**Kick-off: autonomous street-washing vehicle**

Our buyer is an integrator who maps a customer's streets, commissions the vehicle there and sometimes fits other tools. He needs a small driverless vehicle that washes footways and squares with a wash bar at its front. We will build 30 a year.

**Washing**
- A strip at least 1 m wide at every bar angle; the bar turns at least 25° to either side.
- 60 bar, for 15 minutes on one filling from a standpipe at up to 6 bar.
- The lowered bar rides over edges up to 60 mm high.
- Other tools weigh up to 100 kg and draw up to 2.5 kW at 48 V. Any tool lifts by at least 200 mm.
- The integrator needs one fixing point at the front for light fittings, up to 5 kg.

**Driving**
- 10 km/h on the level. Fully loaded, it climbs a 20% ramp 20 m long and can stand on it.
- It turns round in one go in a street 6 m wide, tool fitted.
- Uneven paving must not lift a wheel.
- At least 110 mm of ground clearance under the vehicle itself.

**Size and mass**
- At most 3.6 m long with the wash bar, 1.6 m wide and 1.75 m high, over everything.
- At most 850 kg empty.

**Duty and site**
- Eight hours on a charge, and two such shifts in 24 hours, charging from a 230 V, 16 A socket.
- Outdoors at 0 to 40 °C, in rain and its own spray, among pedestrians. Emergency stop to ISO 13850, within reach on both sides.
- The battery must come out with a jack and hand tools; customers have no hoist.

**Means**
We have machining, sheet-metal, tube, welding, coating and electronics shops. Regular suppliers cast, forge, extrude, spin, print, laminate, form and mould metals, plastics and rubber.

## Design

## What the streets ask of it

Empty mass is estimated at 740 kg. With 185 kg of water and a 100 kg tool it is 1,025 kg.

- **Ramp:** 1,025 × 9.81 × 0.196 × 0.207 m = 408 N m at the wheels. Rolling resistance of 2% adds 42.
- **Energy:** 1.4 kW mean × 8 h = 11.2 kWh. The pump alone takes more than 1.4 kW while it runs, so its share of the shift has to be worked out. Up to 0.1 kW of it goes into pressure lost on the way to the nozzles.
- **Water:** 11 L/min × 15 min = 165 L.
- **Pressure:** 60 bar at the nozzles, 0.6 in 3 m of 8 mm hose and an estimated 3 in valve, coupling and elbows make 64 bar at the pump. That is 11 L/min × 64 bar = 1.17 kW, or about 1.4 at the shaft of its 1.5 kW motor.

## Bending, rocking and lifting

| Question | Choice | Alternative, and why it loses |
|---|---|---|
| Steering | Two halves hinged at the waist, ±35° | Steered front wheels: a 6 m street takes more than 50° at the inner wheel, whose tread then reaches 207 sin 50° + 50 cos 50° = 191 mm inward. That is 396 from the middle, inside the frame's side plate at 420. Steering all four needs less angle, but two steered drive axles. |
| | | Skid steering: turning on the spot, each tyre slides at about 0.7 × 2.51 kN = 1.76 kN. About 0.69 of that lies along the wheel: 1.21 kN × 0.207 m = 250 N m per wheel. The axles peak at 156. |
| Uneven ground | The rear half rolls ±8° on a trunnion | A rocking axle lifts its tyre by 587 sin 8° = 82 mm. The arch is at most 26 above the tyre. |
| Tool lift | Parallelogram, arms 315 long | A single arm tilts the nozzles by the full 46° of lift. |
| Skin | Formed shells on a welded frame | Injection tools are hard to justify for 60 pieces a year; laminating takes more hand work on each piece. |

The halves are equal, with the axles 555 from the hinge, so the rear wheels follow the front ones. One set of frame jigs and most forming tools serve both ends. Battery and electronics go in front, tank and pump behind.

## The waist

Two GE40 spherical bearings sit 250 apart. A 100 kg tool, 1,046 mm ahead of the front axle at full reach, sends about 523 N m through the joint: 2.1 kN on each bearing. The bearings align themselves, so lugs and ears can be bored before welding. Welded stops meet 1.5° beyond full lock.

Lines cross the waist in free loops. At full lock the clamps are 2 × (248.5 cos 17.5° + 160 sin 17.5°) = 570 mm apart on the outer line, so the outer lines are about 660 long. They lean on the joint's plates on the inside of a turn and need woven sleeves, which aren't in the model yet.

## Force on each axis

| Axis | Needs | Has |
|---|---|---|
| Wheels | 450 / 4 = 113 N m on the ramp | 52 continuous, 156 for a minute |
| Steering | Tyre scrub, about 0.7 × 4 kN × 0.06 m × 2 = 340 N m | 10 kN × 140 mm = 1,400 N m |
| Lift | 1 kN × 0.315 m = 315 N m, plus arms and head | 780 N m |
| Slew | 200 N at the bar's end × 0.594 m = 119 N m | 150 N m |

Each half has a bought differential axle with one motor for 3,500 rpm. At 3,200 the wheels would make 128 rpm: 10.0 km/h on the free radius of 207 mm, and less on a loaded tyre. With the same torque at the higher speed, the current peaks at 100 × 3,500 / 3,200 = 109 A; the inverters give 120. The differential also lets its wheels counter-rotate when the waist bends at rest. Two 20 N m brakes through 25:1 hold 1,000 N m.

## A wash bar that meets kerbs

Nine nozzles at 140 spacing stand 74 above the ground. Their 110° fans are 2 × 73.6 × tan 55° = 210 wide, so they overlap by 70.

Two shoes stand 35 below the nozzles. Their ramps start 76 above the ground, so a 60 mm edge passes under the nozzles and meets a ramp. A spring strut in line with the lift actuator has 60 mm of travel and lets the bar rise by about 115.

The slew actuator stands on the lifted carrier, so lifting leaves the bar's angle alone. Its rod is held by a brass pin with 3.8 mm necks. In double shear this fails at about 2 × 11.3 mm² × 220 MPa = 5 kN, or 560 to 830 N at the bar's end. At 830 N the 31.75 × 3 tube sees 830 × 402 / 1,783 = 187 MPa at its clamp, against a yield of about 205. The pin goes first only if its brass isn't a tenth stronger: samples have to be sheared, and the necks thinned if it is.

## Pieces at thirty machines a year

| Pieces | Material | Process, and what it asks |
|---|---|---|
| Side panels, fenders, bumpers, roofs, skirts | ASA, 4 mm | Vacuum forming: draft, round edges, holes cut afterwards |
| Half frames | S355 | Sawn tube and laser-cut plate, welded; hitch pin holes drilled in line afterwards |
| Upper frames | 6063-T6 tube | Sawn and welded |
| Decks, glued panel brackets | 5052-H32 | Laser cut, brackets bent |
| Hitch, arms, head | S355 | Tube; solid bar for the lower arm and mast top |
| Tank | HDPE, 6 mm | Rotational moulding: even wall, wide radii |
| Wash bar | Stainless 304 | Tube with turned bosses, welded |
| King, pivot and hitch pins | 42CrMo4 | Turned |
| Shoes | HDPE | Milled |
| Cable clamps | Acetal | Laser cut and drilled |

The rails are also the hitch's receivers: 38.1 stubs slide into them, are pinned, and have their play taken up by pinch bolts.

Bought in: axles, wheels, actuators, strut, battery, pump, inverters, lidars, camera, safety controller and seals.

## Keeping spray out

Foam strips close the shells against each other and the decks. A filter fan blows 60 m³/h through the front body. Connectors, stop buttons and isolator are sealed types.

## Building and servicing

1. Weld and coat the frames, press in the bearings, slide the skirts over the joint's plates, then join the halves.
2. Clamp the lines that cross the waist; fit axles, bumpers, hitch, decks, upper frames, tank and electronics.
3. Raise battery and pump on trays from below.
4. Hang the panels; fit wheels, arms and wash bar.

A side panel comes off after two screws and three plugs, with the roof still on. For a battery change the wash bar is lifted and the front half jacked up by 150. The bumper's lower edge is then at least 330 up, and the pack on its tray, with the screw heads below, is 10 + 5 + 255 + 16 = 286 high. Before anyone reaches under it, the front half must rest on two axle stands under its axle tubes, 200 to either side of the middle; nearer the U-bolts they would be in the way of a jack under its pad. The stands are supplied with the vehicle, rated 1 t each and set 300 high, which leaves the bumper's edge about 345 up; the jack is then free to lower the pack, which passes under the bumper only once it is off the jack and on the floor.

## Check against the brief

| Target | Verdict |
|---|---|
| 30 a year | Met: no process needs high-volume tooling |
| Strip 1 m | Met: 1.33 m square on, 1.15 m at 30° |
| Bar angle 25° | Met: 30° each way |
| 60 bar, 15 min | Met on time: 185 / 11 = 16.8 min. Not shown on pressure: the pump is rated 70 bar and has to give 64, 3 of them estimated, where one rated 60 would leave the nozzles about 56. Its unloader is set until they have 60; pressure at the nozzles to be tested, and valve or coupling widened if it falls short |
| Standpipe 6 bar | To be tested; float valve, filler and the hose between them are rated 10 bar |
| Edges 60 mm | To be tested; about 560 N of push expected |
| 100 kg tool, 200 mm lift | Met: 315 (sin 33° + sin 13°) = 242 mm, with the tool's centre at the slew axis |
| Tool supply 2.5 kW | Met: 48 V × 63 A = 3.0 kW |
| Front fixing point, 5 kg | Met: M10 lug on the hitch; 49 N / 58 mm² = 0.8 MPa on its bolt |
| 10 km/h | Met by calculation: 3,500 / 25 = 140 rpm gives 10.9 km/h on the free radius and 10.5 if the tyre sinks by 8 mm; to be tested loaded |
| 20% ramp | Met on torque: 624 N m peak against 450, for the minute that 20 m take at 1.2 km/h; 1,000 to hold; wet grip to be tested |
| Turn in 6 m | Met: 5.3 m swept |
| Wheels stay down | Met within ±8° of roll: 2 × 587 sin 8° = 163 mm from wheel to wheel of one axle |
| Clearance 110 mm | To be tested: 122 under the gear cases and an estimated 118 under the loops at full lock, both on unloaded tyres, which may sink by 8. That leaves the loops nothing to spare; they must hang higher |
| 3.6 × 1.6 × 1.75 m | Met: 3.20 × 1.45 × 1.57 m |
| 850 kg empty | To be tested; 740 estimated |
| Eight hours | To be tested, washing and at top speed: 51.2 V × 230 Ah = 11.8 kWh when new, against an estimated 11.2; an aged pack to be tested too, but below an estimated 11.2 / 11.8 = 95% it misses the shift, and at 80% it lasts 6.7 h: a larger pack or a lower draw is needed |
| Two shifts in 24 h | Open: 16 h + 2 × 11.2 / 3.3 = 22.8 h, on an estimated draw; charging losses to be worked out, charging taper to be tested |
| 0 to 40 °C, rain and spray | To be tested |
| ISO 13850 | To be tested; four two-channel buttons, two on each side; the yellow ground behind them is still to be drawn |
| Among pedestrians | Not shown: only the rear has a safety edge; detection of people and stopping distance from 10 km/h to be worked out before release |
| Battery without hoist | Met on height with the pack on the floor; getting its 97 kg off the jack, past the stands and out to be tested, as is how steadily the front half rests on stands 400 apart; the pack needs a slide or low trolley, not yet designed |

Trade-offs, and what stays open:

- Kerbs above the shoes' ramps need the bar lifted first.
- With the bar already at a slew stop, a knock toward that stop loads the tube, not the shear pin. The bar's clamps need a release of their own.
- The strip is narrower than the vehicle, so at least 60 mm along a wall stays unwashed.
- With a 100 kg tool, a front tyre is estimated to carry 407 kg at full lock, against its 450 kg rating. Driving down the 20% ramp adds to that; the sum is still to be done, and a stronger wheel chosen if it passes 450.
- The bar's hose has only about 30 mm to spare when lifted, slewed and under pressure; if it draws tight on trial, it must be longer.

design.py (build123d, millimetres) builds the pieces and their assembly, and ends with product, the parts list, where each made piece names the folder of its shop programs. Its other words: bodies: what moves as one, the first standing still; joins: how the copies of a body hold; joints: a tree, each at 0 in the pose drawn; holds_by: the pair that keeps a setting, or hand, or load; stops: copies that meet at the end of a range; loops: pins that close a linkage; rolls: how it runs on the floor; springs: their two ends; cables: drawn only; order: each copy with the way it comes from, and how far; show: about six seconds of the product at work; along: threaded on before the wire is fixed; carries: the load of its use; yearly: how many are made in a year; spec: the ratings, loads, sizes and flows of such a product; drives: what moves each axis; tools: tool points with their payload. Part 1 of 6:

FILE: design.py
"""An articulated street-washing robot with a front wash bar.

The front points to -y and +x is the robot's left. Sizes are those of the front module;
the rear module is the same turned half round about the steering axis.
"""
import math
from functools import cache

from build123d import *


# ---------------------------------------------------------------- axes and pose
AXLE_Y, WHEEL_X, TYRE_R, TYRE_W = -555, 587, 207, 165
STEER, STEER_LIMIT = 4, 35
ROLL_Z, ROLL_LIMIT = 370, 8
ARM_LENGTH, ARM_DROOP, LIFT = 315, 33, 46
SLEW, SLEW_LIMIT = 30, 30
SIDES = (1, -1)
UP, DOWN, LEFT, RIGHT, AHEAD, BACK = (0, 0, 1), (0, 0, -1), (1, 0, 0), (-1, 0, 0), (0, -1, 0), (0, 1, 0)
LOW = (Align.CENTER, Align.CENTER, Align.MIN)
HIGH = (Align.CENTER, Align.CENTER, Align.MAX)

# ---------------------------------------------------------------- skin
WALL, GAP = 4, 4  # formed wall, and the seam between two shells
FLOATING_HOLE = 8.5  # for M6 under a large washer, so that a shell can grow in the sun
FLANK_X, SIDE_X, FENDER_X = 468, 612, 685
MID_X = FLANK_X - GAP
WAIST_Y, WAIST_DEPTH, SKIRT_DEPTH = -235, 50, 36
SKIRT_TOP, FENDER_TOP, BODY_BOTTOM, BROW_Z = 546, 537, 558, 1255
RIDGE_Y, RIDGE_Z, ROOF_CROWN = -540, 1423, 2300
DRAFT = 0.055
NOSE_RAKE, BUMPER_RAKE = 0.153, 0.273
LIDAR_Y, PAD_Z, PAD_D = -850, 1404, 124
ARCH_FOOT, ARCH_SHOULDER, ARCH_TOP, ARCH_ROUND = (252, 60), (209, 378), 440, 120  # half width and height; height; radius of the shoulders
CHIN_Z, CHIN_SLOPE = 172, 0.8  # the lower edge of the waist's skirt and of the fenders beside it is tucked under
STOP_WELL_D, STOP_WELL_DEPTH, STOP_WELL_ROUND = 54, 18, 7
DOOR, DOOR_Z, DOOR_DEPTH, DOOR_LEAN = (780, 310), 1055, 7, 50  # a recess without a seam; the side panels are the way in
NICHE, NICHE_AT, NICHE_DEPTH = (200, 225), (-315, 715), 42
POD_Y, POD_W, POD_X, POD_TOP, POD_BOTTOM, POD_TILT = -477, 128, 708, 1366, 1274, 14
CAP_D = 216


# ================================================================ faceted shells
def flat(a, b, c, inside):
    """A flat facet through three corners, facing away from a point inside."""
    a, b, c = Vector(a), Vector(b), Vector(c)
    normal = (b - a).cross(c - a)
    return Plane(a, z_dir=-normal if normal.dot(Vector(inside) - a) > 0 else normal), None


def facing(at, normal):
    return Plane(at, z_dir=normal), None


def crown(at, normal, radius, across=LEFT):
    """A facet that is curved in the direction across."""
    return Plane(at, x_dir=across, z_dir=normal), radius


def paired(*facets):
    """The facets with their mirror images in the centre plane."""
    flip = lambda v: (-v.X, v.Y, v.Z)
    return [*facets, *(facing(flip(p.origin), flip(p.z_dir)) for p, _ in facets)]


def spot(facet, near, sunk=0):
    """The place on a facet nearest to a point, z pointing out of the shell and y upward."""
    plane, radius = facet
    p = plane.to_local_coords(Vector(near))
    turn = math.atan2(p.X, p.Z + radius) if radius else 0
    at = Vector(radius * math.sin(turn), p.Y, radius * (math.cos(turn) - 1)) if radius else Vector(p.X, p.Y, 0)
    normal = plane.x_dir * math.sin(turn) + plane.z_dir * math.cos(turn)
    level = Vector(UP).cross(normal) if abs(normal.Z) < 0.999 else Vector(LEFT)
    return Location(Plane(plane.from_local_coords(at) - normal * sunk, x_dir=level, z_dir=normal))


def hewn(facets, inset, centre, size):
    """The block that is left inside the facets, each moved in by inset."""
    with BuildPart() as block:
        with Locations(centre):
            Box(*size)
        for plane, radius in facets:
            if radius:
                with Locations(Plane(plane.origin - plane.z_dir * radius, x_dir=-plane.z_dir, z_dir=plane.y_dir)):
                    Cylinder(radius - inset, 3000, mode=Mode.INTERSECT)
            else:
                split(bisect_by=plane.offset(-inset), keep=Keep.BOTTOM)
    return block.part.solid()


def rounded(core, radius):
    """The core grown by radius, so that all its edges are round."""
    return core.offset_3d(None, radius, kind=Kind.ARC)


def formed(body, rim, holes=(), windows=()):
    """A vacuum-formed shell in the plane of its rim: the body less its tool, drilled and routed."""
    with BuildPart() as shell:
        add(rim.to_local_coords(body(0)))
        add(rim.to_local_coords(body(WALL)), mode=Mode.SUBTRACT)
        split(bisect_by=Plane.XY, keep=Keep.TOP)
        for place, d in holes:
            with Locations(rim.location.inverse() * place * Pos(0, 0, -WALL / 2)):
                Cylinder(d / 2, WALL + 6, mode=Mode.SUBTRACT)
        for centre, w, h, r in windows:
            with BuildSketch():
                with Locations(tuple(rim.to_local_coords(Vector(centre)))[:2]):
                    RectangleRounded(w, h, r)
            extrude(amount=300, mode=Mode.SUBTRACT)
    return shell.part


def mirrored(piece):
    with BuildPart() as other:
        add(piece)
        mirror(about=Plane.YZ, mode=Mode.REPLACE)
    return other.part


def other_side(place):
    """The place on the right that answers one on the left; a mirrored piece keeps its y and z axes."""
    plane, flip = Plane(place), lambda v: Vector(-v.X, v.Y, v.Z)
    return Location(Plane(flip(plane.origin), x_dir=-flip(plane.x_dir), z_dir=flip(plane.z_dir)))


def pair(*places):
    return [*places, *map(other_side, places)]


# ---------------------------------------------------------------- side panel
SIDE_ROUND, IN_SIDE = 16, (480, -600, 900)
SIDE_RIM = Plane((FLANK_X, AXLE_Y, 950), x_dir=BACK, z_dir=LEFT)
SIDE_FACE = crown((SIDE_X, -470, 950), LEFT, 2100, BACK)
SIDE_PEAK, SIDE_TOE, SIDE_TOE_OUT = (FLANK_X, RIDGE_Y, 1376), (FLANK_X, -1110, 644), (520, -1078, 625)
SHOULDER = flat(SIDE_PEAK, (FLANK_X, -960, 1342), (582, -861, 1242), IN_SIDE)
WAIST_SHOULDER = flat(SIDE_PEAK, (FLANK_X, -255, 1328), (604, -320, 1232), IN_SIDE)
SILL = facing((480, AXLE_Y, BODY_BOTTOM), (0.53, 0, -0.85))
SIDE_FACETS = [SIDE_FACE, SHOULDER, WAIST_SHOULDER, SILL,
               flat(SIDE_TOE, (FLANK_X, -990, 1320), SIDE_TOE_OUT, IN_SIDE),
               flat(SIDE_TOE, (FLANK_X, -1078, BODY_BOTTOM), SIDE_TOE_OUT, IN_SIDE),
               flat((FLANK_X, WAIST_Y, 600), (FLANK_X, -246, 1300), (604, -290, 950), IN_SIDE),
               flat((FLANK_X, -240, 575), (604, -284, 690), (596, -390, 626), IN_SIDE)]
STOP_SEAT = spot(SIDE_FACE, (590, -825, 1174), STOP_WELL_DEPTH)
LOCK_YS = (-825, -460)
LOCK_SEATS = [spot(SILL, (515, y, 580)) for y in LOCK_YS]
# The sensor pod is drawn out of the shoulder in one skin with the panel. Its floor tilts the dome lidar outward.
POD_ROUND, POD_CORNER, POD_BLEND = 16, 30, 11
POD_END = facing((POD_X, 0, 0), LEFT)
POD_ROOF = facing((FLANK_X, POD_Y, POD_TOP), (0.02, 0.1, 1))
POD_FLOOR = facing((POD_X, POD_Y, POD_BOTTOM), (math.sin(math.radians(POD_TILT)), 0, -math.cos(math.radians(POD_TILT))))
POD_FRONT = facing((POD_X, POD_Y - POD_W / 2, 0), (0.1, -1, 0))
POD_FACETS = [POD_END, POD_ROOF, POD_FLOOR, POD_FRONT, facing((POD_X, POD_Y + POD_W / 2, 0), (DRAFT, 1, 0))]
DOME_SEAT = spot(POD_FLOOR, (669, POD_Y, 1264))
AMBER, AMBER_BASE, AMBER_PITCH = (112, 34, 10), 4, 98
AMBER_SEAT = spot(POD_FRONT, (622, -550, 1325))
AMBER_BOLTS = [Pos(s * AMBER_PITCH / 2, 0) for s in SIDES]


@cache
def side_core():
    return hewn(SIDE_FACETS, SIDE_ROUND, (550, -700, 950), (300, 1200, 1200))


@cache
def pod_core():
    with BuildPart() as core:
        add(hewn(POD_FACETS, POD_ROUND, (600, POD_Y, 1320), (300, 300, 300)))
        fillet(core.edges().filter_by(Axis.Z).group_by(Axis.X)[-1], POD_CORNER - POD_ROUND)
    return core.part.solid()


@cache
def side_inside():
    """The face of the tool, on which the skin lies evenly."""
    with BuildPart() as body:
        add(rounded(side_core(), SIDE_ROUND - WALL))
        add(rounded(pod_core(), POD_ROUND - WALL))
        fillet(body.edges(Select.NEW), POD_BLEND + WALL)
        floor = STOP_WELL_D / 2 + WALL * math.tan(math.pi / 8)
        with Locations(STOP_SEAT * Pos(0, 0, -WALL)):  # well of the stop button
            Cone(floor, floor + 30, 30, align=LOW, mode=Mode.SUBTRACT)
        fillet(body.edges(Select.LAST), STOP_WELL_ROUND)
    return body.part.solid()


@cache
def side_body(wall):
    return rounded(side_inside(), WALL - wall) if wall < WALL else side_inside()


@cache
def make_left_side_panel():
    holes = [(STOP_SEAT, 22.5), *((s, 6.6) for s in LOCK_SEATS), *dome_holes(DOME_SEAT), (AMBER_SEAT, 8), *((AMBER_SEAT * p, 4.5) for p in AMBER_BOLTS)]
    return formed(side_body, SIDE_RIM, holes)


def make_right_side_panel():
    return mirrored(make_left_side_panel())


# ---------------------------------------------------------------- black end panel and roof
NOSE_ROUND, IN_NOSE = 20, (0, -900, 950)
NOSE_RIM = Plane((0, -1059, 651), x_dir=LEFT, z_dir=(0, -1, NOSE_RAKE))
ROOF_TOP = crown((0, RIDGE_Y, RIDGE_Z), (0, -0.08, 1), ROOF_CROWN)
ROOF_SLOPE = crown((0, RIDGE_Y, RIDGE_Z), (0, 0.17, 1), ROOF_CROWN)
NOSE_CHIN, NOSE_PEAK = (0, -1152, 621), (0, -1175, 1103)
NOSE_FACE = crown(NOSE_CHIN, (0, -1, -0.046), 2600)
CHEEK = flat((227, -1164, 1103), (417, -1118, 621), (445, -995, 1310), IN_NOSE)
NOSE_FACETS = [NOSE_FACE, ROOF_TOP, crown(NOSE_PEAK, (0, -1, 0.53), 1900), crown(NOSE_CHIN, (0, -1, -0.75), 2600),
               facing((0, -1075, BODY_BOTTOM), (0, -0.25, -1)),
               *paired(CHEEK, facing(NOSE_RIM.origin + Vector(MID_X, 0, 0), Vector(LEFT) + NOSE_RIM.z_dir * DRAFT))]
STRIP, STRIP_PITCH, STRIP_HOLDER = (20, 586, 8), 480, (14, 14, 1)  # the holder's rail, end caps and floor
STRIP_SEAT = Location(Plane(spot(CHEEK, (444, -1052, 941)).position, z_dir=CHEEK[0].z_dir,
                            x_dir=Vector(0, NOSE_RAKE, 1).cross(CHEEK[0].z_dir)))
STRIP_SCREW_SEATS = [STRIP_SEAT * Pos(0, s * STRIP_PITCH / 2) for s in SIDES]


@cache
def nose_body(wall):
    return rounded(hewn(NOSE_FACETS, NOSE_ROUND, (0, -1050, 950), (1100, 400, 1100)), NOSE_ROUND - wall)


def make_end_panel():
    return formed(nose_body, NOSE_RIM, [*((s, 4.5) for s in pair(*STRIP_SCREW_SEATS)), *((s, 8) for s in pair(STRIP_SEAT))])


ROOF_ROUND = 10
ROOF_RIM = Plane((0, RIDGE_Y, BROW_Z))
ROOF_FACETS = [ROOF_TOP, ROOF_SLOPE, facing((0, WAIST_Y, BROW_Z), (0, 1, 0.15)), (NOSE_RIM.offset(-3), None),
               *paired(facing((MID_X + 2, 0, BROW_Z), (1, 0, DRAFT)))]
ROOF_SCREW_SEATS = [spot(ROOF_TOP, (352, -865, 1370)), spot(ROOF_SLOPE, (362, -385, 1370))]
PAD_SEAT, LIDAR_BOLTS = Pos(0, LIDAR_Y, PAD_Z), 54


@cache
def roof_body(wall):
    with BuildPart() as body:
        add(rounded(hewn(ROOF_FACETS, ROOF_ROUND, (0, -600, 1350), (1100, 900, 300)), ROOF_ROUND - wall))
        with Locations(PAD_SEAT * Pos(0, 0, -wall)):  # level pad for the lidar or the aerial
            Cone(PAD_D / 2 + 24 - wall * 0.29, PAD_D / 2 - wall * 0.29, 15, align=HIGH)
    return body.part


def make_roof():
    bolts = [PAD_SEAT * p for p in GridLocations(LIDAR_BOLTS, LIDAR_BOLTS, 2, 2).local_locations]
    return formed(roof_body, ROOF_RIM, [(PAD_SEAT, 24), *((s, 6.6) for s in bolts), *((s, FLOATING_HOLE) for s in pair(*ROOF_SCREW_SEATS))])


# ---------------------------------------------------------------- waist panel and skirt
WAIST_ROUND = 10
WAIST_FACE = facing((0, WAIST_Y, 0), BACK)
WAIST_RIM = Plane((0, WAIST_Y - WAIST_DEPTH, 900), x_dir=RIGHT, z_dir=BACK)
SKIRT_RIM = Plane((0, WAIST_Y - SKIRT_DEPTH, ROLL_Z), x_dir=RIGHT, z_dir=BACK)
WAIST_SOLE, SKIRT_CHIN = facing((0, WAIST_RIM.origin.Y, BODY_BOTTOM), (0, DRAFT, -1)), facing((0, WAIST_Y, CHIN_Z), (0, 1, -CHIN_SLOPE))
NICHE_SEAT = spot(WAIST_FACE, (NICHE_AT[0], 0, NICHE_AT[1]), NICHE_DEPTH)
DOOR_SEAT = spot(WAIST_FACE, (0, 0, DOOR_Z), DOOR_DEPTH)
KEY_SEAT = spot(WAIST_FACE, (-350, 0, 948), DOOR_DEPTH)
NICHE_BOLTS = 72
SKIRT_SCREW_SEATS = pair(*(spot(WAIST_FACE, (x, 0, z)) for x, z in ((220, 232), (150, 524))))  # beside the joint
KEY_HOLE = (19.3, 16.3)  # double-D, across and over the flats, for a 19 mm lock barrel
# The front module's wall also carries the isolator, the air inlet and outlet, and a dome lidar that looks into the waist
ISOLATOR_SEAT, ISOLATOR_BOLTS = spot(WAIST_FACE, (330, 0, 775)), GridLocations(58, 58, 2, 2).local_locations
FAN_SEAT, OUTLET_SEAT = spot(WAIST_FACE, (-200, 0, DOOR_Z), DOOR_DEPTH), spot(WAIST_FACE, (100, 0, 760))
FAN_FRAME, FAN_BOLTS = 119, GridLocations(140, 140, 2, 2).local_locations
FAN_WINDOWS = [(seat.position, FAN_FRAME + 3, FAN_FRAME + 3, 5) for seat in (FAN_SEAT, OUTLET_SEAT)]
WAIST_DOME_SEAT, DOME_BOLTS = DOOR_SEAT * Rot(0, 0, 90), 43


def dome_holes(seat):
    return [(seat, 20), *((seat * Pos(s * DOME_BOLTS, 0), 4.5) for s in SIDES)]


def tray_core(rim, sole, top):
    """A shallow tray across the waist, from a facet below up to a height."""
    y = rim.origin.Y
    facets = [WAIST_FACE, sole, facing((0, y, top), (0, DRAFT, 1)), *paired(facing((MID_X, y, 0), (1, DRAFT, 0)))]
    return hewn(facets, WAIST_ROUND, (0, WAIST_Y, top / 2), (1100, 100 - 2 * (y - WAIST_Y), top))


@cache
def waist_body(wall):
    with BuildPart() as body:
        add(rounded(tray_core(WAIST_RIM, WAIST_SOLE, BROW_Z - GAP), WAIST_ROUND - wall))
        for seat, (w, h), depth, lean in ((DOOR_SEAT, DOOR, DOOR_DEPTH, DOOR_LEAN), (NICHE_SEAT, NICHE, NICHE_DEPTH, 14)):
            grown = wall * math.tan(math.radians(45 - lean / 2)) - depth * math.tan(math.radians(lean))
            with BuildSketch(seat * Pos(0, 0, -wall)):
                RectangleRounded(w + 2 * grown, h + 2 * grown, 36 + grown)
            extrude(amount=depth + 10, taper=-lean, mode=Mode.SUBTRACT)
            mouth = max(body.faces().filter_by(Axis.Y).group_by(Axis.Y)[-1], key=lambda f: f.area).inner_wires().sort_by(Axis.Z)[0]
            fillet(mouth.edges(), WAIST_ROUND - wall)
    return body.part


def double_d(across, flats):
    with BuildSketch() as outline:
        Circle(across / 2)
        Rectangle(flats, across + 1, mode=Mode.INTERSECT)
    return outline.sketch


def waist_shell(holes=(), windows=()):
    bolts = [NICHE_SEAT * p for p in GridLocations(NICHE_BOLTS, NICHE_BOLTS, 2, 2).local_locations]
    with BuildPart() as shell:
        add(formed(waist_body, WAIST_RIM, [(NICHE_SEAT, 46), *((s, 5.5) for s in bolts), *holes], windows))
        extrude(WAIST_RIM.location.inverse() * KEY_SEAT * double_d(*KEY_HOLE), amount=WALL + 1, both=True, mode=Mode.SUBTRACT)
    return shell.part


def make_waist_panel():
    return waist_shell()


def make_service_panel():
    bolts = [*(ISOLATOR_SEAT * p for p in ISOLATOR_BOLTS), *(seat * p for seat in (FAN_SEAT, OUTLET_SEAT) for p in FAN_BOLTS)]
    return waist_shell([(ISOLATOR_SEAT, 40.5), *((s, 5.5) for s in bolts), *dome_holes(WAIST_DOME_SEAT)], FAN_WINDOWS)


@cache
def skirt_body(wall):
    return rounded(tray_core(SKIRT_RIM, SKIRT_CHIN, SKIRT_TOP), WAIST_ROUND - wall)


def skirt_shell(windows):
    """A plain face that lies on the bulkhead, cut closely round what passes through it."""
    return formed(skirt_body, SKIRT_RIM, zip(SKIRT_SCREW_SEATS, (6.6, 6.6, FLOATING_HOLE, FLOATING_HOLE)), windows)


def make_waist_skirt():
    return skirt_shell(HOUSING_CUTS)


def make_steering_skirt():
    return skirt_shell(LUG_CUTS)


# ---------------------------------------------------------------- bumper and fender
BUMPER_ROUND, SCOOP_BLEND, IN_SKIRT = 14, 9, (300, -800, 350)
BUMPER_RIM = Plane((0, -972, 180), x_dir=LEFT, z_dir=(0, -1, -BUMPER_RAKE))
BUMPER_FACE = crown((0, -1138, 450), (0, -1, -0.07), 2300)
BUMPER_TOP = facing((0, -1071, 546), (0, -0.6, 1))
BUMPER_FACETS = [BUMPER_FACE, BUMPER_TOP, facing(BUMPER_RIM.origin, (0, -0.15, -1)),
                 *paired(flat((552, -1069, 450), (588, -1046, 450), (610, -972, 180), IN_SKIRT),
                         flat((FLANK_X, -1071, 541), (588, -1054, 482), (560, -1076, 478), IN_SKIRT))]
BAND_Z, BAND_H, BAND_DEPTH, BAND_LEAN = 444, 46, 8, 60  # the recess that holds lamps and sonars
BAND_FLOOR = (BUMPER_FACE[0].offset(-BAND_DEPTH), BUMPER_FACE[1] - BAND_DEPTH)
BAND_SEAT = spot(BAND_FLOOR, (0, -1130, BAND_Z))
LAMP, LAMP_PITCH, LAMP_TAPER = (210, 38, BAND_DEPTH), 110, 12
LAMP_SEAT = spot(BAND_FLOOR, (445, -1086, BAND_Z + 3))
LAMP_SCREW_SEATS = [spot(BAND_FLOOR, (LAMP_SEAT * Pos(s * LAMP_PITCH / 2, 0)).position) for s in SIDES]
SONAR_SEATS = pair(spot(BAND_FLOOR, (196, -1120, BAND_Z + 3)))  # flush in the recess, just far enough out to look past the hitch posts
# The rear bumper carries a dome lidar for the ground behind, and above it a safety edge that stands out furthest
REAR_DOME_SEAT, EDGE_SEAT = spot(BUMPER_FACE, (0, -1120, 268)) * Rot(0, 0, 90), spot(BUMPER_FACE, (0, -1130, 376))
EDGE, EDGE_RAIL = (1000, 50, 80), 10  # length, height, depth
*EDGE_SCREW_SEATS, EDGE_CABLE_SEAT = (EDGE_SEAT * Pos(0, 0, -BUMPER_FACE[1]) * Rot(0, math.degrees(x / BUMPER_FACE[1]), 0) * Pos(0, 0, BUMPER_FACE[1]) for x in (-450, -150, 150, 450, -250))
SOCKET_SEAT, PLUG_SEAT, COUPLING_SEAT = (spot(BUMPER_FACE, p) for p in ((275, -1115, 368), (212, -1122, 378), (-350, -1110, 388)))
SOCKET_FLANGE, SOCKET_PITCH, SOCKET_BACK = (75, 5), 60, (40, 36)  # the square flange of a panel socket, and the body behind it
SOCKET_BOLTS = GridLocations(SOCKET_PITCH, SOCKET_PITCH, 2, 2).local_locations
BUMPER_STAY_SEATS = pair(spot(BUMPER_TOP, (130, -1098, 530)))
SCOOP_SEAT, SCOOP, SCOOP_ROUND = spot(BUMPER_FACE, (455, -1075, 238), 7), (14, 134), 12
RAIL_X, RAIL_ZS = 395, (272, 510)


def scoop_core():
    with BuildPart() as core:
        with BuildSketch(Plane.XY.offset(SCOOP_ROUND)):
            Rectangle(*SCOOP)
        extrude(amount=16, taper=-60)
    return core.part.solid()


@cache
def bumper_core():
    """The recess is swept round the axis of the crown."""
    axis = Plane(BAND_SEAT * Pos(0, 0, -BAND_FLOOR[1]))
    r, flare = BAND_FLOOR[1] - BUMPER_ROUND, 20 * math.tan(math.radians(BAND_LEAN))
    half = BAND_H / 2 + BUMPER_ROUND * math.tan(math.radians(45 - BAND_LEAN / 2))
    with BuildPart() as core:
        add(hewn(BUMPER_FACETS, BUMPER_ROUND, (0, -1060, 360), (1400, 300, 500)))
        with BuildSketch(Plane(axis.origin, x_dir=-axis.z_dir, z_dir=axis.x_dir)) as section:
            Polygon((r, half), (r, -half), (r + 20, -half - flare), (r + 20, half + flare), align=None)
            fillet(section.vertices().group_by(Axis.X)[0], BUMPER_ROUND + 10)
        revolve(axis=Axis(axis.origin, axis.y_dir), mode=Mode.SUBTRACT)
    return core.part.solid()


@cache
def bumper_body(wall):
    with BuildPart() as body:
        add(rounded(bumper_core(), BUMPER_ROUND - wall))
        for seat in pair(SCOOP_SEAT):
            add(seat * rounded(scoop_core(), SCOOP_ROUND + wall), mode=Mode.SUBTRACT)
            fillet(body.edges(Select.NEW), SCOOP_BLEND - wall)
    return body.part


def bumper_holes():
    return [*((s, 4.5) for s in pair(*LAMP_SCREW_SEATS)), *((s, 8) for s in pair(LAMP_SEAT)), *((s, 18.5) for s in SONAR_SEATS),
            *((s, FLOATING_HOLE) for s in BUMPER_STAY_SEATS)]


RECEIVER_WINDOWS = [((s * RAIL_X, y, z), 46, h, 5) for s in SIDES for y, z, h in ((-1090, RAIL_ZS[0], 46), (-1096, RAIL_ZS[1], 43))]


def make_front_bumper():
    return formed(bumper_body, BUMPER_RIM, [*bumper_holes(), *((SOCKET_SEAT * p, 4.5) for p in SOCKET_BOLTS),
                                            (SOCKET_SEAT, SOCKET_BACK[0] + 0.5), (PLUG_SEAT, 20.5), (COUPLING_SEAT, 20.5)], RECEIVER_WINDOWS)


def make_rear_bumper():
    return formed(bumper_body, BUMPER_RIM, [*bumper_holes(), *dome_holes(REAR_DOME_SEAT), (EDGE_CABLE_SEAT, 8), *((s, 6.6) for s in EDGE_SCREW_SEATS)])


FENDER_ROUND, IN_FENDER = 12, (500, -600, 350)
FENDER_RIM = Plane((FLANK_X, AXLE_Y, 340), x_dir=BACK, z_dir=LEFT)
LIP = facing((FENDER_X, AXLE_Y, 0), LEFT)
LIP_FLAT, LIP_ROUND, LIP_BLEND, LIP_STEP, LIP_DEPTH = 20, 11, 4, 2, 60  # the rolled lip round the arch: its face, edges, blend, set-back and root
FENDER_ROOF = flat((FLANK_X, 0, FENDER_TOP), (FLANK_X, AXLE_Y, FENDER_TOP), (FENDER_X, AXLE_Y, 478), IN_FENDER)
FENDER_SOLE = facing((FENDER_X, AXLE_Y, 138), (DRAFT, 0, -1))
FENDER_CHIN = facing((FLANK_X, WAIST_Y, CHIN_Z), (0.04, 1, -CHIN_SLOPE))
FENDER_FACETS = [FENDER_ROOF, FENDER_SOLE, FENDER_CHIN, facing((FENDER_X, -845, 138), (DRAFT, -0.36, -1)),
                 facing(BUMPER_RIM.offset(-1).origin + Vector(FLANK_X, 0, 0), BUMPER_RIM.z_dir + Vector(DRAFT, 0, 0))]
# The flare that swells from the body out to the lip, under the skin's rounding. At each x: y and z from the nose's foot over the wheel to the waist's foot.
FLARE = {450: [(-1320, 80), (-1360, 300), (-1370, 490), (-1300, 600), (-1040, 620), (-680, 610), (-400, 630), (-266, 600), (-245, 500), (-245, 290), (-245, 80)],
         590: [(-1000, 80), (-1018, 290), (-1024, 420), (-985, 485), (-830, 503), (-610, 508), (-400, 516), (-296, 496), (-276, 425), (-272, 283), (-260, 80)],
         630: [(-910, 80), (-906, 286), (-896, 390), (-853, 446), (-738, 476), (-580, 486), (-415, 482), (-322, 456), (-293, 393), (-282, 283), (-264, 80)],
         668: [(-830, 80), (-803, 283), (-780, 367), (-738, 414), (-662, 451), (-555, 466), (-448, 451), (-372, 414), (-330, 367), (-304, 283), (-272, 80)]}
FENDER_SCREW_Z = 312
ARCH_LEAN = (ARCH_FOOT[0] - ARCH_SHOULDER[0]) / (ARCH_SHOULDER[1] - ARCH_FOOT[1])
FENDER_SCREW_Y = ARCH_FOOT[0] - ARCH_LEAN * (FENDER_SCREW_Z - ARCH_FOOT[1]) + (LIP_STEP + LIP_ROUND + LIP_FLAT / 2) * math.hypot(1, ARCH_LEAN)
FENDER_SCREW_SEATS = [spot(LIP, (FENDER_X, AXLE_Y + s * FENDER_SCREW_Y, FENDER_SCREW_Z)) for s in SIDES]


def arch(grown, x, depth, taper):
    """The wheel arch, wider all round by grown, from x inward."""
    (foot, low), (shoulder, high) = ARCH_FOOT, ARCH_SHOULDER
    with BuildPart() as part:
        with BuildSketch(Plane((x, AXLE_Y, 0), x_dir=BACK, z_dir=LEFT)) as outline:
            with BuildLine():
                Polyline((-shoulder, high), (-foot, low), (foot, low), (shoulder, high))
                ThreePointArc((shoulder, high), (0, ARCH_TOP), (-shoulder, high))
            make_face()
            fillet(outline.vertices().group_by(Axis.Y)[-1], ARCH_ROUND)
            offset(amount=grown, kind=Kind.INTERSECTION)
        extrude(amount=-depth, taper=taper)
    return part.part


@cache
def fender_core():
    with BuildPart() as core:
        for x, points in FLARE.items():
            with BuildSketch(Plane.YZ.offset(x)):
                with BuildLine():
                    Spline(*points)
                    Line(points[-1], points[0])
                make_face()
        loft()
        add(hewn(FENDER_FACETS, FENDER_ROUND, (605, -650, 340), (300, 1000, 500)), mode=Mode.INTERSECT)
        add(arch(FENDER_ROUND, FENDER_X, 270, 3), mode=Mode.SUBTRACT)
    return core.part.solid()


@cache
def lip_core():
    inner, x = LIP_STEP + LIP_ROUND, FENDER_X - LIP_ROUND
    with BuildPart() as core:
        add(arch(inner + LIP_FLAT, x, LIP_DEPTH, -3))
        add(arch(inner, x, LIP_DEPTH, 3), mode=Mode.SUBTRACT)
        for plane, _ in (FENDER_SOLE, FENDER_CHIN):
            split(bisect_by=plane.offset(-inner), keep=Keep.BOTTOM)
    return core.part.solid()


@cache
def fender_body(wall):
    with BuildPart() as body:
        add(rounded(fender_core(), FENDER_ROUND - wall))
        add(rounded(lip_core(), LIP_ROUND - wall))
        fillet(body.edges(Select.NEW), LIP_BLEND + wall)
    return body.part


@cache
def make_left_fender():
    return formed(fender_body, FENDER_RIM, zip(FENDER_SCREW_SEATS, (FLOATING_HOLE, 6.6)))


def make_right_fender():
    return mirrored(make_left_fender())


# ---------------------------------------------------------------- hub cap
RIM_BORE, RIM_HALF, CAP_CROWN, CAP_SKIRT, CAP_T, CAP_FLAT, CAP_ROUND = 196, 72, 11, 9, 1.21, 12, 4
CAP_RETURN, CAP_LIFT = (0.35, 1, 1.5), 0.1  # the mouth is drawn in: by how much, its land and its ramp
PRY_NOTCH = (9.525, 2.5)
RIM_LIP = (CAP_D - 2 * (CAP_T + CAP_RETURN[0] + 0.25), 6)


def cap_body(wall):
    """The cap's outside, or with wall its mandrel; the crown lies on z = 0."""
    r, top, (drawn, land, ramp) = CAP_D / 2, CAP_CROWN + CAP_SKIRT, CAP_RETURN
    with BuildPart() as body:
        with BuildSketch(Plane.XZ) as section:
            with BuildLine():
                Polyline((CAP_FLAT, wall), (0, wall), (0, top), (r - wall - drawn, top), (r - wall - drawn, top - land), (r - wall, top - land - ramp), (r - wall, CAP_CROWN + wall * 0.8))
                TangentArc((CAP_FLAT, wall), (r - wall, CAP_CROWN + wall * 0.8), tangent=(1, 0))
            make_face()
            fillet(section.vertices().sort_by_distance((r, CAP_CROWN, 0))[0], CAP_ROUND - wall)
        revolve(axis=Axis.Z)
    return body.part


def make_hub_cap():
    with BuildPart() as cap:
        add(cap_body(0))
        add(cap_body(CAP_T), mode=Mode.SUBTRACT)
        with Locations((0, CAP_D / 2, CAP_CROWN + CAP_SKIRT)):
            Box(PRY_NOTCH[0], 10, 2 * PRY_NOTCH[1], mode=Mode.SUBTRACT)
    return cap.part


# ================================================================ stock: tube, plate and folded strip
T3, T5, T6, T10, T13, T16, T19, T25 = 3.04, 4.76, 6.35, 9.53, 12.7, 15.88, 19.05, 25.4  # sheet gauges
TUBE_WALL, VENT_D, LEAD_IN = 3, 4, 0.5
FOOT_DRAIN, NOSE_DRAIN = 10, 20  # the vent of a closed tube in the spray is also its drain, so far from its lower end
RIVET_NUTS = {6: (9, 14, 1), 10: (13, 21, 1.5)}  # outside, length, pitch
NUT_HOLE, LONG_NUT = RIVET_NUTS[6][0], 17.5  # the long M6 nut grips 3 to 5 mm, the others 0.5 to 3


def sawn(size, wall, length, mitres=(0, 0), holes=()):
    """Square tube along x about the origin. Mitres lean in y. A hole is (x, the side it is drilled from, diameter, through both walls)."""
    with BuildPart() as tube:
        with BuildSketch(Plane.YZ):
            RectangleRounded(size, size, 2 * wall)
            RectangleRounded(size - 2 * wall, size - 2 * wall, wall, mode=Mode.SUBTRACT)
        extrude(amount=length / 2 + size, both=True)
        for way, mitre in zip((-1, 1), mitres):
            split(bisect_by=Plane((way * length / 2, 0, 0), z_dir=(way, -way * math.tan(math.radians(mitre)), 0)), keep=Keep.BOTTOM)
        for x, side, d, through in holes:
            with Locations(Plane((x, 0, 0), z_dir=side)):
                Cylinder(d / 2, 2 * size, align=(Align.CENTER, Align.CENTER, Align.CENTER if through else Align.MIN), mode=Mode.SUBTRACT)
    return tube.part


def plate(thickness, corners, radius=3, holes=(), windows=()):
    """Flat plate on z = 0. A corner is (x, y) or (x, y, radius), a hole (x, y, d), a window (x, y, w, h, r)."""
    with BuildPart() as part:
        with BuildSketch() as outline:
            Polygon(*[c[:2] for c in corners], align=None)
            for corner in corners:
                if r := corner[2] if len(corner) > 2 else radius:
                    fillet(outline.vertices().sort_by_distance((*corner[:2], 0))[0], r)
            for x, y, d in holes:
                with Locations((x, y)):
                    Circle(d / 2, mode=Mode.SUBTRACT)
            for x, y, w, h, r in windows:
                with Locations((x, y)):
                    RectangleRounded(w, h, r, mode=Mode.SUBTRACT)
        extrude(amount=thickness, dir=UP)
    return part.part


def oblong(x0, x1, y0, y1):
    return [(x0, y0), (x1, y0), (x1, y1), (x0, y1)]


def grid(xs, ys, *rest):
    return [(x, y, *rest) for x in xs for y in ys]


def both_ways(*values):
    return [s * v for v in values for s in SIDES]


def eye_plate(thickness, radius, reach, hole, root=None, holes=()):
    """A lug: round about the origin, with a straight root of that half width at y = reach."""
    root = root or radius
    turn = math.atan2(reach, root) - math.copysign(math.acos(radius / math.hypot(root, reach)), reach)
    x, y = radius * math.cos(turn), radius * math.sin(turn)
    with BuildPart() as lug:
        with BuildSketch():
            with BuildLine():
                Polyline((x, y), (root, reach), (-root, reach), (-x, y))
                ThreePointArc((-x, y), (0, -math.copysign(radius, reach)), (x, y))
            make_face()
            for hx, hy, d in [(0, 0, hole), *holes]:
                with Locations((hx, hy)):
                    Circle(d / 2, mode=Mode.SUBTRACT)
        extrude(amount=thickness, dir=UP)
    return lug.part


def folded(path, thickness, width, holes=()):
    """Strip bent along a centre line in x and z, inside radius 1.25 x thickness. A hole is (leg, distance along it, y, d)."""
    legs = [(Vector(a[0], 0, a[1]), Vector(b[0] - a[0], 0, b[1] - a[1]).normalized()) for a, b in zip(path, path[1:])]
    with BuildPart() as strip:
        with BuildSketch(Plane.XZ):
            with BuildLine():
                FilletPolyline(*path, radius=1.75 * thickness)
            trace(line_width=thickness)
        extrude(amount=width / 2, both=True)
        for leg, along, y, d in holes:
            start, way = legs[leg]
            with Locations(Plane(start + way * along + Vector(0, y, 0), z_dir=way.cross(Vector(BACK)))):
                Cylinder(d / 2, thickness + 1, mode=Mode.SUBTRACT)
    return strip.part


def turned(*profile):
    """A round piece about z from its half section (radius, z)."""
    with BuildPart() as part:
        with BuildSketch(Plane.XZ):
            Polygon(*profile, align=None)
        revolve(axis=Axis.Z)
    return part.part


def stand(at, x, z):
    """A place with its x and z axes along two directions."""
    return Location(Plane(at, x_dir=x, z_dir=z))


def toward(at, z):
    return Location(Plane(at, z_dir=z))


# ================================================================ half frames
RAIL, BEAM, STUB, POST = 44.45, 63.5, 38.1, 31.75  # square tubes, MIG welded
BEAM_WALL = 6.35  # takes the steering actuator's lugs
# The rails are the receivers of the hitch, and a pinch bolt takes up each stub's 1.75 of play. The pinch holes are cut before their nuts are welded over them.
# The pin bosses are welded on solid. With the stubs tacked in their own frame's rails, a tapping drill then goes through all in line; the pin's drill
# follows until its point has countersunk the boss, and the boss is tapped last.
RAIL_WALL, RECEIVER_HOLE, PINCH_Y, PINCH_HOLE = 2.3, 20.5, -1003, 13.5
JACK_PAD, JACK_Y = (44.45, 40), -635  # jacked up by 150 here, a module lets its tray out under the bumper
BULKHEAD_FACE = WAIST_Y - WALL
RAIL_START, RAIL_END = BULKHEAD_FACE - T10, -1032
RAIL_MID = (RAIL_START + RAIL_END) / 2
RAIL_IN, RAIL_OUT = RAIL_X - RAIL / 2, RAIL_X + RAIL / 2
FLOOR_Z, DECK_Z = RAIL_ZS[0] - RAIL / 2, RAIL_ZS[1] + RAIL / 2
BEAM_Y, END_TIE_Y = -630, RAIL_END + RAIL / 2 + 8
STUB_PIN_Y, DECK_BOLT_YS, BELLY_YS = -955, (-880, -400), (-900, -795, -690)
U_BOLT_XS, U_BOLT_SPAN, AXLE_TUBE_D = (354, 438), 65, 54
SEAT_PLATE = (338, 454, 49)
AXLE_PAD_Z = FLOOR_Z - T10 - TYRE_R
INVERTER_AT, EARTH_AT = (-400, 378), (-545, 440)
TONGUE_Z, TONGUE_W = 480, 100  # the fender's bracket lies in a slot of the side plate
SERVICE_WINDOW = (180, 395, 160, 166, 15)  # on the side away from the cables
# On each frame a split clamp closes the cable window and holds what crosses the waist. The lines are threaded through the open window with their plugs on;
# the spine is screwed over it, and two through bolts draw a jaw home on each side of the spine, which squeezes each jacket by JAW_GRIP
CABLE_WINDOW, SPINE_X, SPINE_W, JAW_W, JAW_GRIP = (140, 391, 76, 146, 10), 140, 40, 28, 0.6
SPINE_ZS, SPINE_SCREW_ZS, JAW_BOLT_ZS = (298, 484), (307, 475), (323, 459)
SIGNAL_X, POWER_X = (SPINE_X + s * SPINE_W / 2 for s in (-1, 1))
WAIST_WAYS = {"stop": (SIGNAL_X, 366, 8), "traction control": (SIGNAL_X, 384, 8), "pump control": (SIGNAL_X, 402, 8), "angle": (SIGNAL_X, 419, 6), "trunk": (SIGNAL_X, 439, 14),
              "traction": (POWER_X, 372, 16), "pump": (POWER_X, 404, 16), "water": (POWER_X, 436, 16)}


def rail(side, ys):
    holes = [(STUB_PIN_Y - RAIL_MID, BACK, RECEIVER_HOLE, True), (PINCH_Y - RAIL_MID, BACK, PINCH_HOLE, True),
             *((y - RAIL_MID, side, RIVET_NUTS[10][0], False) for y in ys)]
    return sawn(RAIL, RAIL_WALL, RAIL_START - RAIL_END, holes=holes)


def make_lower_rail():
    return rail(DOWN, BELLY_YS)


def make_upper_rail():
    return rail(UP, DECK_BOLT_YS)


def make_waist_tie():
    return sawn(RAIL, TUBE_WALL, 2 * RAIL_IN, holes=[(0, AHEAD, VENT_D, False)])


def make_end_tie():
    with BuildPart() as tie:
        add(sawn(RAIL, TUBE_WALL, 2 * RAIL_IN))
        with Locations(*[(p.position.X, p.position.Y - END_TIE_Y, 0) for p in BUMPER_BRACKET_SCREWS]):
            Cylinder(NUT_HOLE / 2, RAIL, align=LOW, mode=Mode.SUBTRACT)
    return tie.part


def make_cross_beam():
    return sawn(BEAM, BEAM_WALL, 2 * RAIL_OUT, holes=[(0, DOWN, VENT_D, False)])


CLIP_X = 304


def make_deck_bearer():
    """Carries the tank, and takes the studs of its straps and the clip of the pump's cables."""
    return sawn(POST, TUBE_WALL, 2 * RAIL_IN, holes=[*((x, UP, 11, True) for x in both_ways(STRAP_STUD_X)), (CLIP_X, DOWN, NUT_HOLE, False)])


def make_side_plate():
    holes = [*grid([STUB_PIN_Y], RAIL_ZS, RECEIVER_HOLE), *grid([PINCH_Y], RAIL_ZS, PINCH_HOLE), (*EARTH_AT, 9),
             *((INVERTER_AT[0] + x, INVERTER_AT[1] + y, 6.6) for x, y in unit_bolts("Inverter"))]
    return plate(T3, oblong(RAIL_END + 6, RAIL_START - 8, RAIL_ZS[0] - 18, RAIL_ZS[1] + 18), 3, holes, [(AXLE_Y, TONGUE_Z + 3, TONGUE_W + 6, 6, 1)])


def bulkhead(cable_side, holes=()):
    windows = [(s * x, *rest) for s, (x, *rest) in ((cable_side, CABLE_WINDOW), (-cable_side, SERVICE_WINDOW))]
    return plate(T10, [(-300, 215, 20), (300, 215, 20), (RAIL_OUT + 8, FLOOR_Z - 8), (RAIL_OUT + 8, DECK_Z + 3), (-RAIL_OUT - 8, DECK_Z + 3), (-RAIL_OUT - 8, FLOOR_Z - 8)], 5,
                 [*((s.position.X, s.position.Z, 6) for s in SKIRT_SCREW_SEATS), *grid([cable_side * SPINE_X], SPINE_SCREW_ZS, 6), *holes], windows)


def make_front_bulkhead():
    return bulkhead(-1)


def make_rear_bulkhead():
    return bulkhead(1, holes=[(0, ROLL_Z, HOUSING_D + 0.4)])


def clamp_bar(x, width, holes=()):
    """One bar of the split clamp, with its half of each line's seat."""
    with BuildPart() as bar:
        add(plate(T19, oblong(x - width / 2, x + width / 2, *SPINE_ZS), 3, holes))
        for u, z, d in WAIST_WAYS.values():
            with Locations((u, z)):
                Cylinder((d - JAW_GRIP) / 2, T19, align=LOW, mode=Mode.SUBTRACT)
        with Locations(*[(x, z, T19 / 2) for z in JAW_BOLT_ZS]):
            Cylinder(3.3, width, rotation=(0, 90, 0), mode=Mode.SUBTRACT)
    return bar.part


def make_clamp_spine():
    return clamp_bar(SPINE_X, SPINE_W, grid([SPINE_X], SPINE_SCREW_ZS, 6.6))


def make_signal_jaw():
    return clamp_bar(SIGNAL_X - JAW_W / 2, JAW_W)


def make_power_jaw():
    return clamp_bar(POWER_X + JAW_W / 2, JAW_W)


def make_axle_seat():
    x0, x1, half = SEAT_PLATE
    return plate(T10, oblong(x0, x1, -half, half), 6, grid(U_BOLT_XS, both_ways(U_BOLT_SPAN / 2), 11))


def make_jack_pad():
    with BuildPart() as pad:
        Cylinder(JACK_PAD[0] / 2, JACK_PAD[1], align=HIGH)
    return pad.part


OUTRIGGER_D, OUTRIGGER_L = 19.05, FENDER_X - WALL - RAIL_OUT - T3


def make_outrigger():
    with BuildPart() as bar:
        Cylinder(OUTRIGGER_D / 2, OUTRIGGER_L, align=HIGH)
        Cylinder(3, 20, align=HIGH, mode=Mode.SUBTRACT)
    return bar.part


BAY_Y, BAY_L, OVERFLOW_AT = -817, 302, (347, -848)
BELLY_SCREWS = grid(both_ways(RAIL_X), BELLY_YS)


def make_belly_plate():
    """A tray that is let down with the battery or the pump on it; the window is for the strainer's bowl."""
    holes = [(*OVERFLOW_AT, 26), *((*s, 11) for s in BELLY_SCREWS), *((x, BAY_Y + y, 11) for x, y in BATTERY_BOLTS),
             *((x, PUMP_Y + y, 6.6) for x, y in PUMP_FEET)]
    return plate(T5, oblong(-RAIL_OUT, RAIL_OUT, BAY_Y - BAY_L / 2, BAY_Y + BAY_L / 2), 10, holes, [(185, -770, 120, 110, 20)])


DUCT_Y, GUTTER_Y, GUTTER_X, GROMMET_D = -366, -990, 225, 46

GROMMETS = {"front": [*grid((-200, -140, -80, 20, 270), [DUCT_Y]), *grid(both_ways(GUTTER_X), [GUTTER_Y])],
            "rear": [(100, DUCT_Y), OVERFLOW_AT, *grid(both_ways(GUTTER_X), [GUTTER_Y])],
            "shelf": [*grid((-200, -80, 20, 270), [DUCT_Y]), (220, -555)]}
DECK_TOP, DECK_EARTH = DECK_Z + T3, (-345, -500)
BUMPER_STAY_FEET = [(s.position.X, -1008) for s in BUMPER_STAY_SEATS]
BATTERY_WINDOW = (42, -768, 110, 130, 20)  # for the hand that pulls the battery's plugs


# The decks close the bodies from shell to shell. Two slots let the bumper's stays in, and four plugged holes let a key down to its screws.
DECK_YS, STAY_SLOT, KEY_WAY_D = (-1069, WAIST_Y - SKIRT_DEPTH - 4), (31, -1026), 22


def deck(end, holes, windows=()):
    holes = [*grid(both_ways(RAIL_X), DECK_BOLT_YS, 11), *((*g, GROMMET_D) for g in GROMMETS[end]), *((*f, NUT_HOLE) for f in BUMPER_STAY_FEET), *holes,
             *((*k, KEY_WAY_D) for k in KEY_WAYS)]
    (nose, tail), (width, depth) = DECK_YS, STAY_SLOT
    slots = [corner for x, _ in sorted(BUMPER_STAY_FEET) for corner in ((x - width / 2, nose, 1), (x - width / 2, depth, 1), (x + width / 2, depth, 1), (x + width / 2, nose, 1))]
    return plate(T3, [(-MID_X, nose), *slots, (MID_X, nose), (MID_X, tail), (-MID_X, tail)], 10, holes, windows)


def make_front_deck():
    return deck("front", [*unit_holes(DECK_UNITS, NUT_HOLE), (*DECK_EARTH, 9)], [BATTERY_WINDOW])


def make_rear_deck():
    return deck("rear", [*grid(both_ways(STRAP_STUD_X), STRAP_YS, 12), *((p.position.X, p.position.Y, 9) for p in CHOCK_BOLTS), (TANK_OUTLET[0], TANK_Y + TANK_OUTLET[1], 64)])


# ================================================================ centre joint
LUG_ZS, LUG_R, LUG_ROOT = (ROLL_Z - 125, ROLL_Z + 125), 72, 172
GE_BORE, GE_D, GE_OUTER_W, GE_INNER_W, GE_BALL = 40, 62, 22, 28, 53  # spherical plain bearing GE40UK-2RS
GE_SEAT = GE_D - 0.05
SHIM = (GE_BORE + 0.1, 50, 1)  # chosen at assembly to take up the scatter of the welded ears
EAR_R, YOKE_Y, YOKE_HALF, EAR_GAP = 45, 80, 65, GE_INNER_W + 2 * SHIM[2] + 0.1
KING_FLANGE, KING_BOLTS, KING_L = (72, 8), [p.position for p in PolarLocations(29, 3, 270).local_locations], 68
TONGUE, STOP_D, STOP_L, STOP_R, STOP_OVER = (13, 96), 25.4, 44, 80, 1.5  # the steering stops meet STOP_OVER degrees beyond the limit
STOP_ANGLE = math.radians(STEER_LIMIT + STOP_OVER) + math.asin((TONGUE[0] + STOP_D / 2) / STOP_R)
STOPS_AT = grid(both_ways(STOP_R * math.sin(STOP_ANGLE)), [-STOP_R * math.cos(STOP_ANGLE)])
SENSOR_SCREWS = grid((-15, 15), [-97])
# At straight ahead a ball-lock pin drops through the tongue and the lower lug, and locks the waist for filling, service and transport.
LOCK_PIN, LOCK_HOLE, LOCK_AT, PARKED_AT = (16, 50), 16.5, (0, -56), (112, -195)  # diameter and grip
# The ball seats align themselves, so lugs and ears are bored before welding, far from their seams. The outer ear holds the pin; the inner one has the jig's play.
STOP_EAR_BORE = GE_BORE + 0.2
LUG_HOLES = [*grid(both_ways(95), [-120]), *SENSOR_SCREWS]  # two are for the boring jig
FORK_GAP, PIN_D, END_FLOAT = POST, 20, 1
STEER_ARM, RAM_BASE_Y = 180, -570  # lever and anchor of the steering actuator
JOURNAL_D, JOURNAL_PLAY, SPIGOT_D, COLLAR = 60, 0.25, 50, (76, 8)  # the press fit and the welds take up half of the play
HOUSING_D, HOUSING_L, HOUSING_BORE, BUSH_D, BUSH_L, BUSH_FLANGE = 88.9, 204, 63.5, 70, 45, (82, 5)
COLLAR_Y = YOKE_Y + T19 + COLLAR[1]
HOUSING_Y = COLLAR_Y + 0.1 + BUSH_FLANGE[1]
JOURNAL_L = HOUSING_L + 2 * BUSH_FLANGE[1] + 0.5
END_BOLTS = [p.position for p in PolarLocations(17, 3, 90).local_locations]
STOP_PLATE_Y, STOP_PIN_RISE, WEB_ZS = 120, 88, (298, 490)  # a pin of the yoke ends the roll in a slot of the rear frame
STOP_PIN_D, STOP_PIN_L = 38.1, 52
STOP_PLATE, WEB_ROOT = (150, WEB_ZS[1] - WEB_ZS[0] + 28), 170  # width and height; half width


def skirt_cut(x, z, w, h, r=6):
    return (x, WAIST_Y, z), w, h, r


# The skirts slide on over the joint's plates and clear their welds. The front one lets lugs, stops, cables and steering rod through, the rear one stop plate, webs and cables
WELD_ROOM, CABLE_REACH = 6, CABLE_WINDOW[0] + CABLE_WINDOW[2] / 2
LUG_CUTS = [*(skirt_cut(0, z, 2 * (LUG_ROOT + WELD_ROOM), T25 + 2 * WELD_ROOM) for z in LUG_ZS),
            *(skirt_cut(0, z + s * STOP_L / 2, 2 * (STOPS_AT[0][0] + WELD_ROOM) + STOP_D, STOP_L) for z, s in zip(LUG_ZS, SIDES)),
            skirt_cut(-CABLE_WINDOW[0], *CABLE_WINDOW[1:]), skirt_cut(STEER_ARM, 396, 120, 136, 20)]
HOUSING_CUTS = [*(skirt_cut(0, z, 2 * (WEB_ROOT + WELD_ROOM), T10 + 2 * WELD_ROOM) for z in WEB_ZS),
                skirt_cut((CABLE_REACH - STOP_PLATE[0] / 2) / 2, sum(WEB_ZS) / 2, CABLE_REACH + STOP_PLATE[0] / 2 + 2 * WELD_ROOM, STOP_PLATE[1] + 2 * WELD_ROOM)]


def make_joint_lug():
    with BuildPart() as lug:
        add(Pos(0, 0, -T25 / 2) * eye_plate(T25, LUG_R, BULKHEAD_FACE, GE_D - 5, LUG_ROOT,
                                            [*((*h, 6) for h in LUG_HOLES), *((*h, STOP_D + 0.4) for h in STOPS_AT), (*LOCK_AT, LOCK_HOLE), (*PARKED_AT, LOCK_HOLE)]))
        with BuildSketch():
            with Locations((0, -168)):
                RectangleRounded(150, 80, 25)
        extrude(amount=T25, both=True, mode=Mode.SUBTRACT)
        with Locations((0, 0, -GE_OUTER_W / 2)):
            Cylinder(GE_SEAT / 2, T25, align=LOW, mode=Mode.SUBTRACT)
        with Locations((0, 0, T25 / 2)):
            Cone(GE_SEAT / 2, GE_SEAT / 2 + LEAD_IN, LEAD_IN, align=HIGH, mode=Mode.SUBTRACT)
    return lug.part


def make_yoke_ear():
    return eye_plate(T19, EAR_R, YOKE_Y, GE_BORE, holes=[(p.X, p.Y, 6) for p in KING_BOLTS])


def make_stop_ear():
    half, reach = TONGUE
    with BuildPart() as ear:
        add(eye_plate(T19, EAR_R, YOKE_Y, STOP_EAR_BORE))
        add(plate(T19, [(-40, -16), (-half, -66, 10), (-half, -reach), (half, -reach), (half, -66, 10), (40, -16)], 5))
        with Locations(LOCK_AT):
            Hole(LOCK_HOLE / 2)
        Hole(STOP_EAR_BORE / 2)
    return ear.part


def make_steering_stop():
    with BuildPart() as pin:
        Cylinder(STOP_D / 2, STOP_L, align=LOW)
    return pin.part


def make_yoke_plate():
    half = LUG_ZS[1] - ROLL_Z + EAR_GAP / 2 + T19 + 12
    return plate(T19, oblong(-YOKE_HALF, YOKE_HALF, -half, half), 10, [(0, 0, SPIGOT_D + 0.4), (0, STOP_PIN_RISE, STOP_PIN_D + 0.35)])


def make_steering_arm():
    return plate(T6, [(-YOKE_HALF, YOKE_Y, 0), (-YOKE_HALF, YOKE_Y - 22), (STEER_ARM - 12, -24, 20), (STEER_ARM + 24, -24, 21), (STEER_ARM + 24, 24, 21), (YOKE_HALF + 15, YOKE_Y)], 8, [(STEER_ARM, 0, PIN_D)])


def make_ram_lug():
    return eye_plate(T6, 22, BEAM_Y + BEAM / 2 - RAM_BASE_Y, PIN_D, 45)


def make_roll_stop():
    with BuildPart() as pin:
        Cylinder(STOP_PIN_D / 2, STOP_PIN_L, align=LOW)
    return pin.part


JOURNAL_R = (JOURNAL_D - JOURNAL_PLAY) / 2
TRUNNION = [(SPIGOT_D / 2 - 1, -COLLAR[1] - 12), (SPIGOT_D / 2, -COLLAR[1] - 11), (SPIGOT_D / 2, -COLLAR[1]), (COLLAR[0] / 2, -COLLAR[1]), (COLLAR[0] / 2, 0),
            (JOURNAL_R, 0), (JOURNAL_R, JOURNAL_L - 1), (JOURNAL_R - 1, JOURNAL_L)]


def make_trunnion():
    with BuildPart() as shaft:
        add(turned((0, TRUNNION[0][1]), *TRUNNION, (0, JOURNAL_L)))
        with Locations(*[(p.X, p.Y, JOURNAL_L) for p in END_BOLTS]):
            Cylinder(5, 32, align=HIGH, mode=Mode.SUBTRACT)
    return shaft.part


def make_end_plate():
    with BuildPart() as disc:
        Cylinder(BUSH_FLANGE[0] / 2, T10, align=LOW)
        with Locations(*END_BOLTS):
            Hole(5.5)
    return disc.part


HOUSING_SEAT = [(BUSH_D / 2 + 0.5, 0), (BUSH_D / 2, 0.5), (BUSH_D / 2, BUSH_L + 1), (HOUSING_BORE / 2, BUSH_L + 1)]
NIPPLE_Z = 75


def make_trunnion_housing():
    with BuildPart() as tube:
        add(turned((HOUSING_D / 2, 0), *HOUSING_SEAT, *((r, HOUSING_L - z) for r, z in reversed(HOUSING_SEAT)), (HOUSING_D / 2, HOUSING_L)))
        with Locations(Plane((0, 0, NIPPLE_Z), z_dir=LEFT)):
            Cylinder(3, HOUSING_D, align=LOW, mode=Mode.SUBTRACT)
    return tube.part


def bush_profile(bore, d, length, flange):
    """Outside and bore of a flanged bush, each from the flange's face to the tip; the flange stands on z = 0."""
    outside = [(flange[0] / 2, flange[1]), (flange[0] / 2, 0), (d / 2, 0), (d / 2, 0.5 - length), (d / 2 - 0.4, -length)]
    return outside, [(bore / 2 + 0.4, flange[1]), (bore / 2, flange[1] - 0.4), (bore / 2, -length)]


TRUNNION_BUSH = bush_profile(JOURNAL_D, BUSH_D + 0.09, BUSH_L, BUSH_FLANGE)


def make_trunnion_bush():
    return turned(*TRUNNION_BUSH[0], *reversed(TRUNNION_BUSH[1]))


def make_stop_plate():
    (w, h), middle = STOP_PLATE, sum(WEB_ZS) / 2 - ROLL_Z
    swing = STOP_PIN_RISE * math.sin(math.radians(ROLL_LIMIT)) + STOP_PIN_D / 2
    return plate(T10, oblong(-w / 2, w / 2, middle - h / 2, middle + h / 2), 8, [(0, 0, HOUSING_D + 0.4)], [(0, STOP_PIN_RISE, 2 * swing, STOP_PIN_D + 8, 5)])


def make_housing_web():
    return plate(T10, [(-WEB_ROOT, BULKHEAD_FACE), (WEB_ROOT, BULKHEAD_FACE), (70, -STOP_PLATE_Y - T10), (-70, -STOP_PLATE_Y - T10)], 0, windows=[(0, -184, 100, 50, 20)])


KING_PIN = [(KING_FLANGE[0] / 2 - 0.5, KING_FLANGE[1]), (KING_FLANGE[0] / 2, KING_FLANGE[1] - 0.5), (KING_FLANGE[0] / 2, 0),
            (GE_BORE / 2 - 0.015, 0), (GE_BORE / 2 - 0.015, 1.5 - KING_L), (GE_BORE / 2 - 1, -KING_L)]
MARKER = (17, 8, 12)  # across flats, head, M10 thread; the aluminium head keeps the magnet clear of the steel pin


def make_king_pin():
    with BuildPart() as pin:
        add(turned((0, KING_FLANGE[1]), *KING_PIN, (0, -KING_L)))
        with Locations((0, 0, KING_FLANGE[1])):
            Cylinder(5, 22, align=HIGH, mode=Mode.SUBTRACT)  # M10 for the puller and the marker
            with Locations(*KING_BOLTS):
                Hole(3.3, KING_FLANGE[1])
    return pin.part


SENSOR = (36, 14, 24)  # diameter, height, bolt pitch
SENSOR_RISE = EAR_GAP / 2 + T19 + KING_FLANGE[1] + MARKER[1] + 2 + SENSOR[1] - T25 / 2
SENSOR_BRACKET = [(-110, T3 / 2), (-72, T3 / 2), (-72, SENSOR_RISE + T3 / 2), (24, SENSOR_RISE + T3 / 2)]


def make_sensor_bracket():
    return folded(SENSOR_BRACKET, T3, 50, [*((0, y + 110, x, 6.6) for x, y in SENSOR_SCREWS), (2, 72, 0, 12), *((2, 72, y, 4.5) for y in both_ways(SENSOR[2] / 2))])


PIN_HEAD, PIN_THREAD, PIN_RELIEF, PIN_SHORT = (28.575, 8), (12, 21), (9.4, 3), 0.2


def pin_profile(grip):
    """From the head's face on z = 0 to the tip of the M12 thread; the shoulder ends just inside the fork, so the nut clamps it."""
    r, t, end = PIN_D / 2 - 0.05, PIN_THREAD[0] / 2, PIN_SHORT - grip
    return [(r, 0), (r, end + 0.5), (r - 0.5, end), (t, end), (t, end - PIN_THREAD[1] + 1.2), (t - 1.2, end - PIN_THREAD[1])]
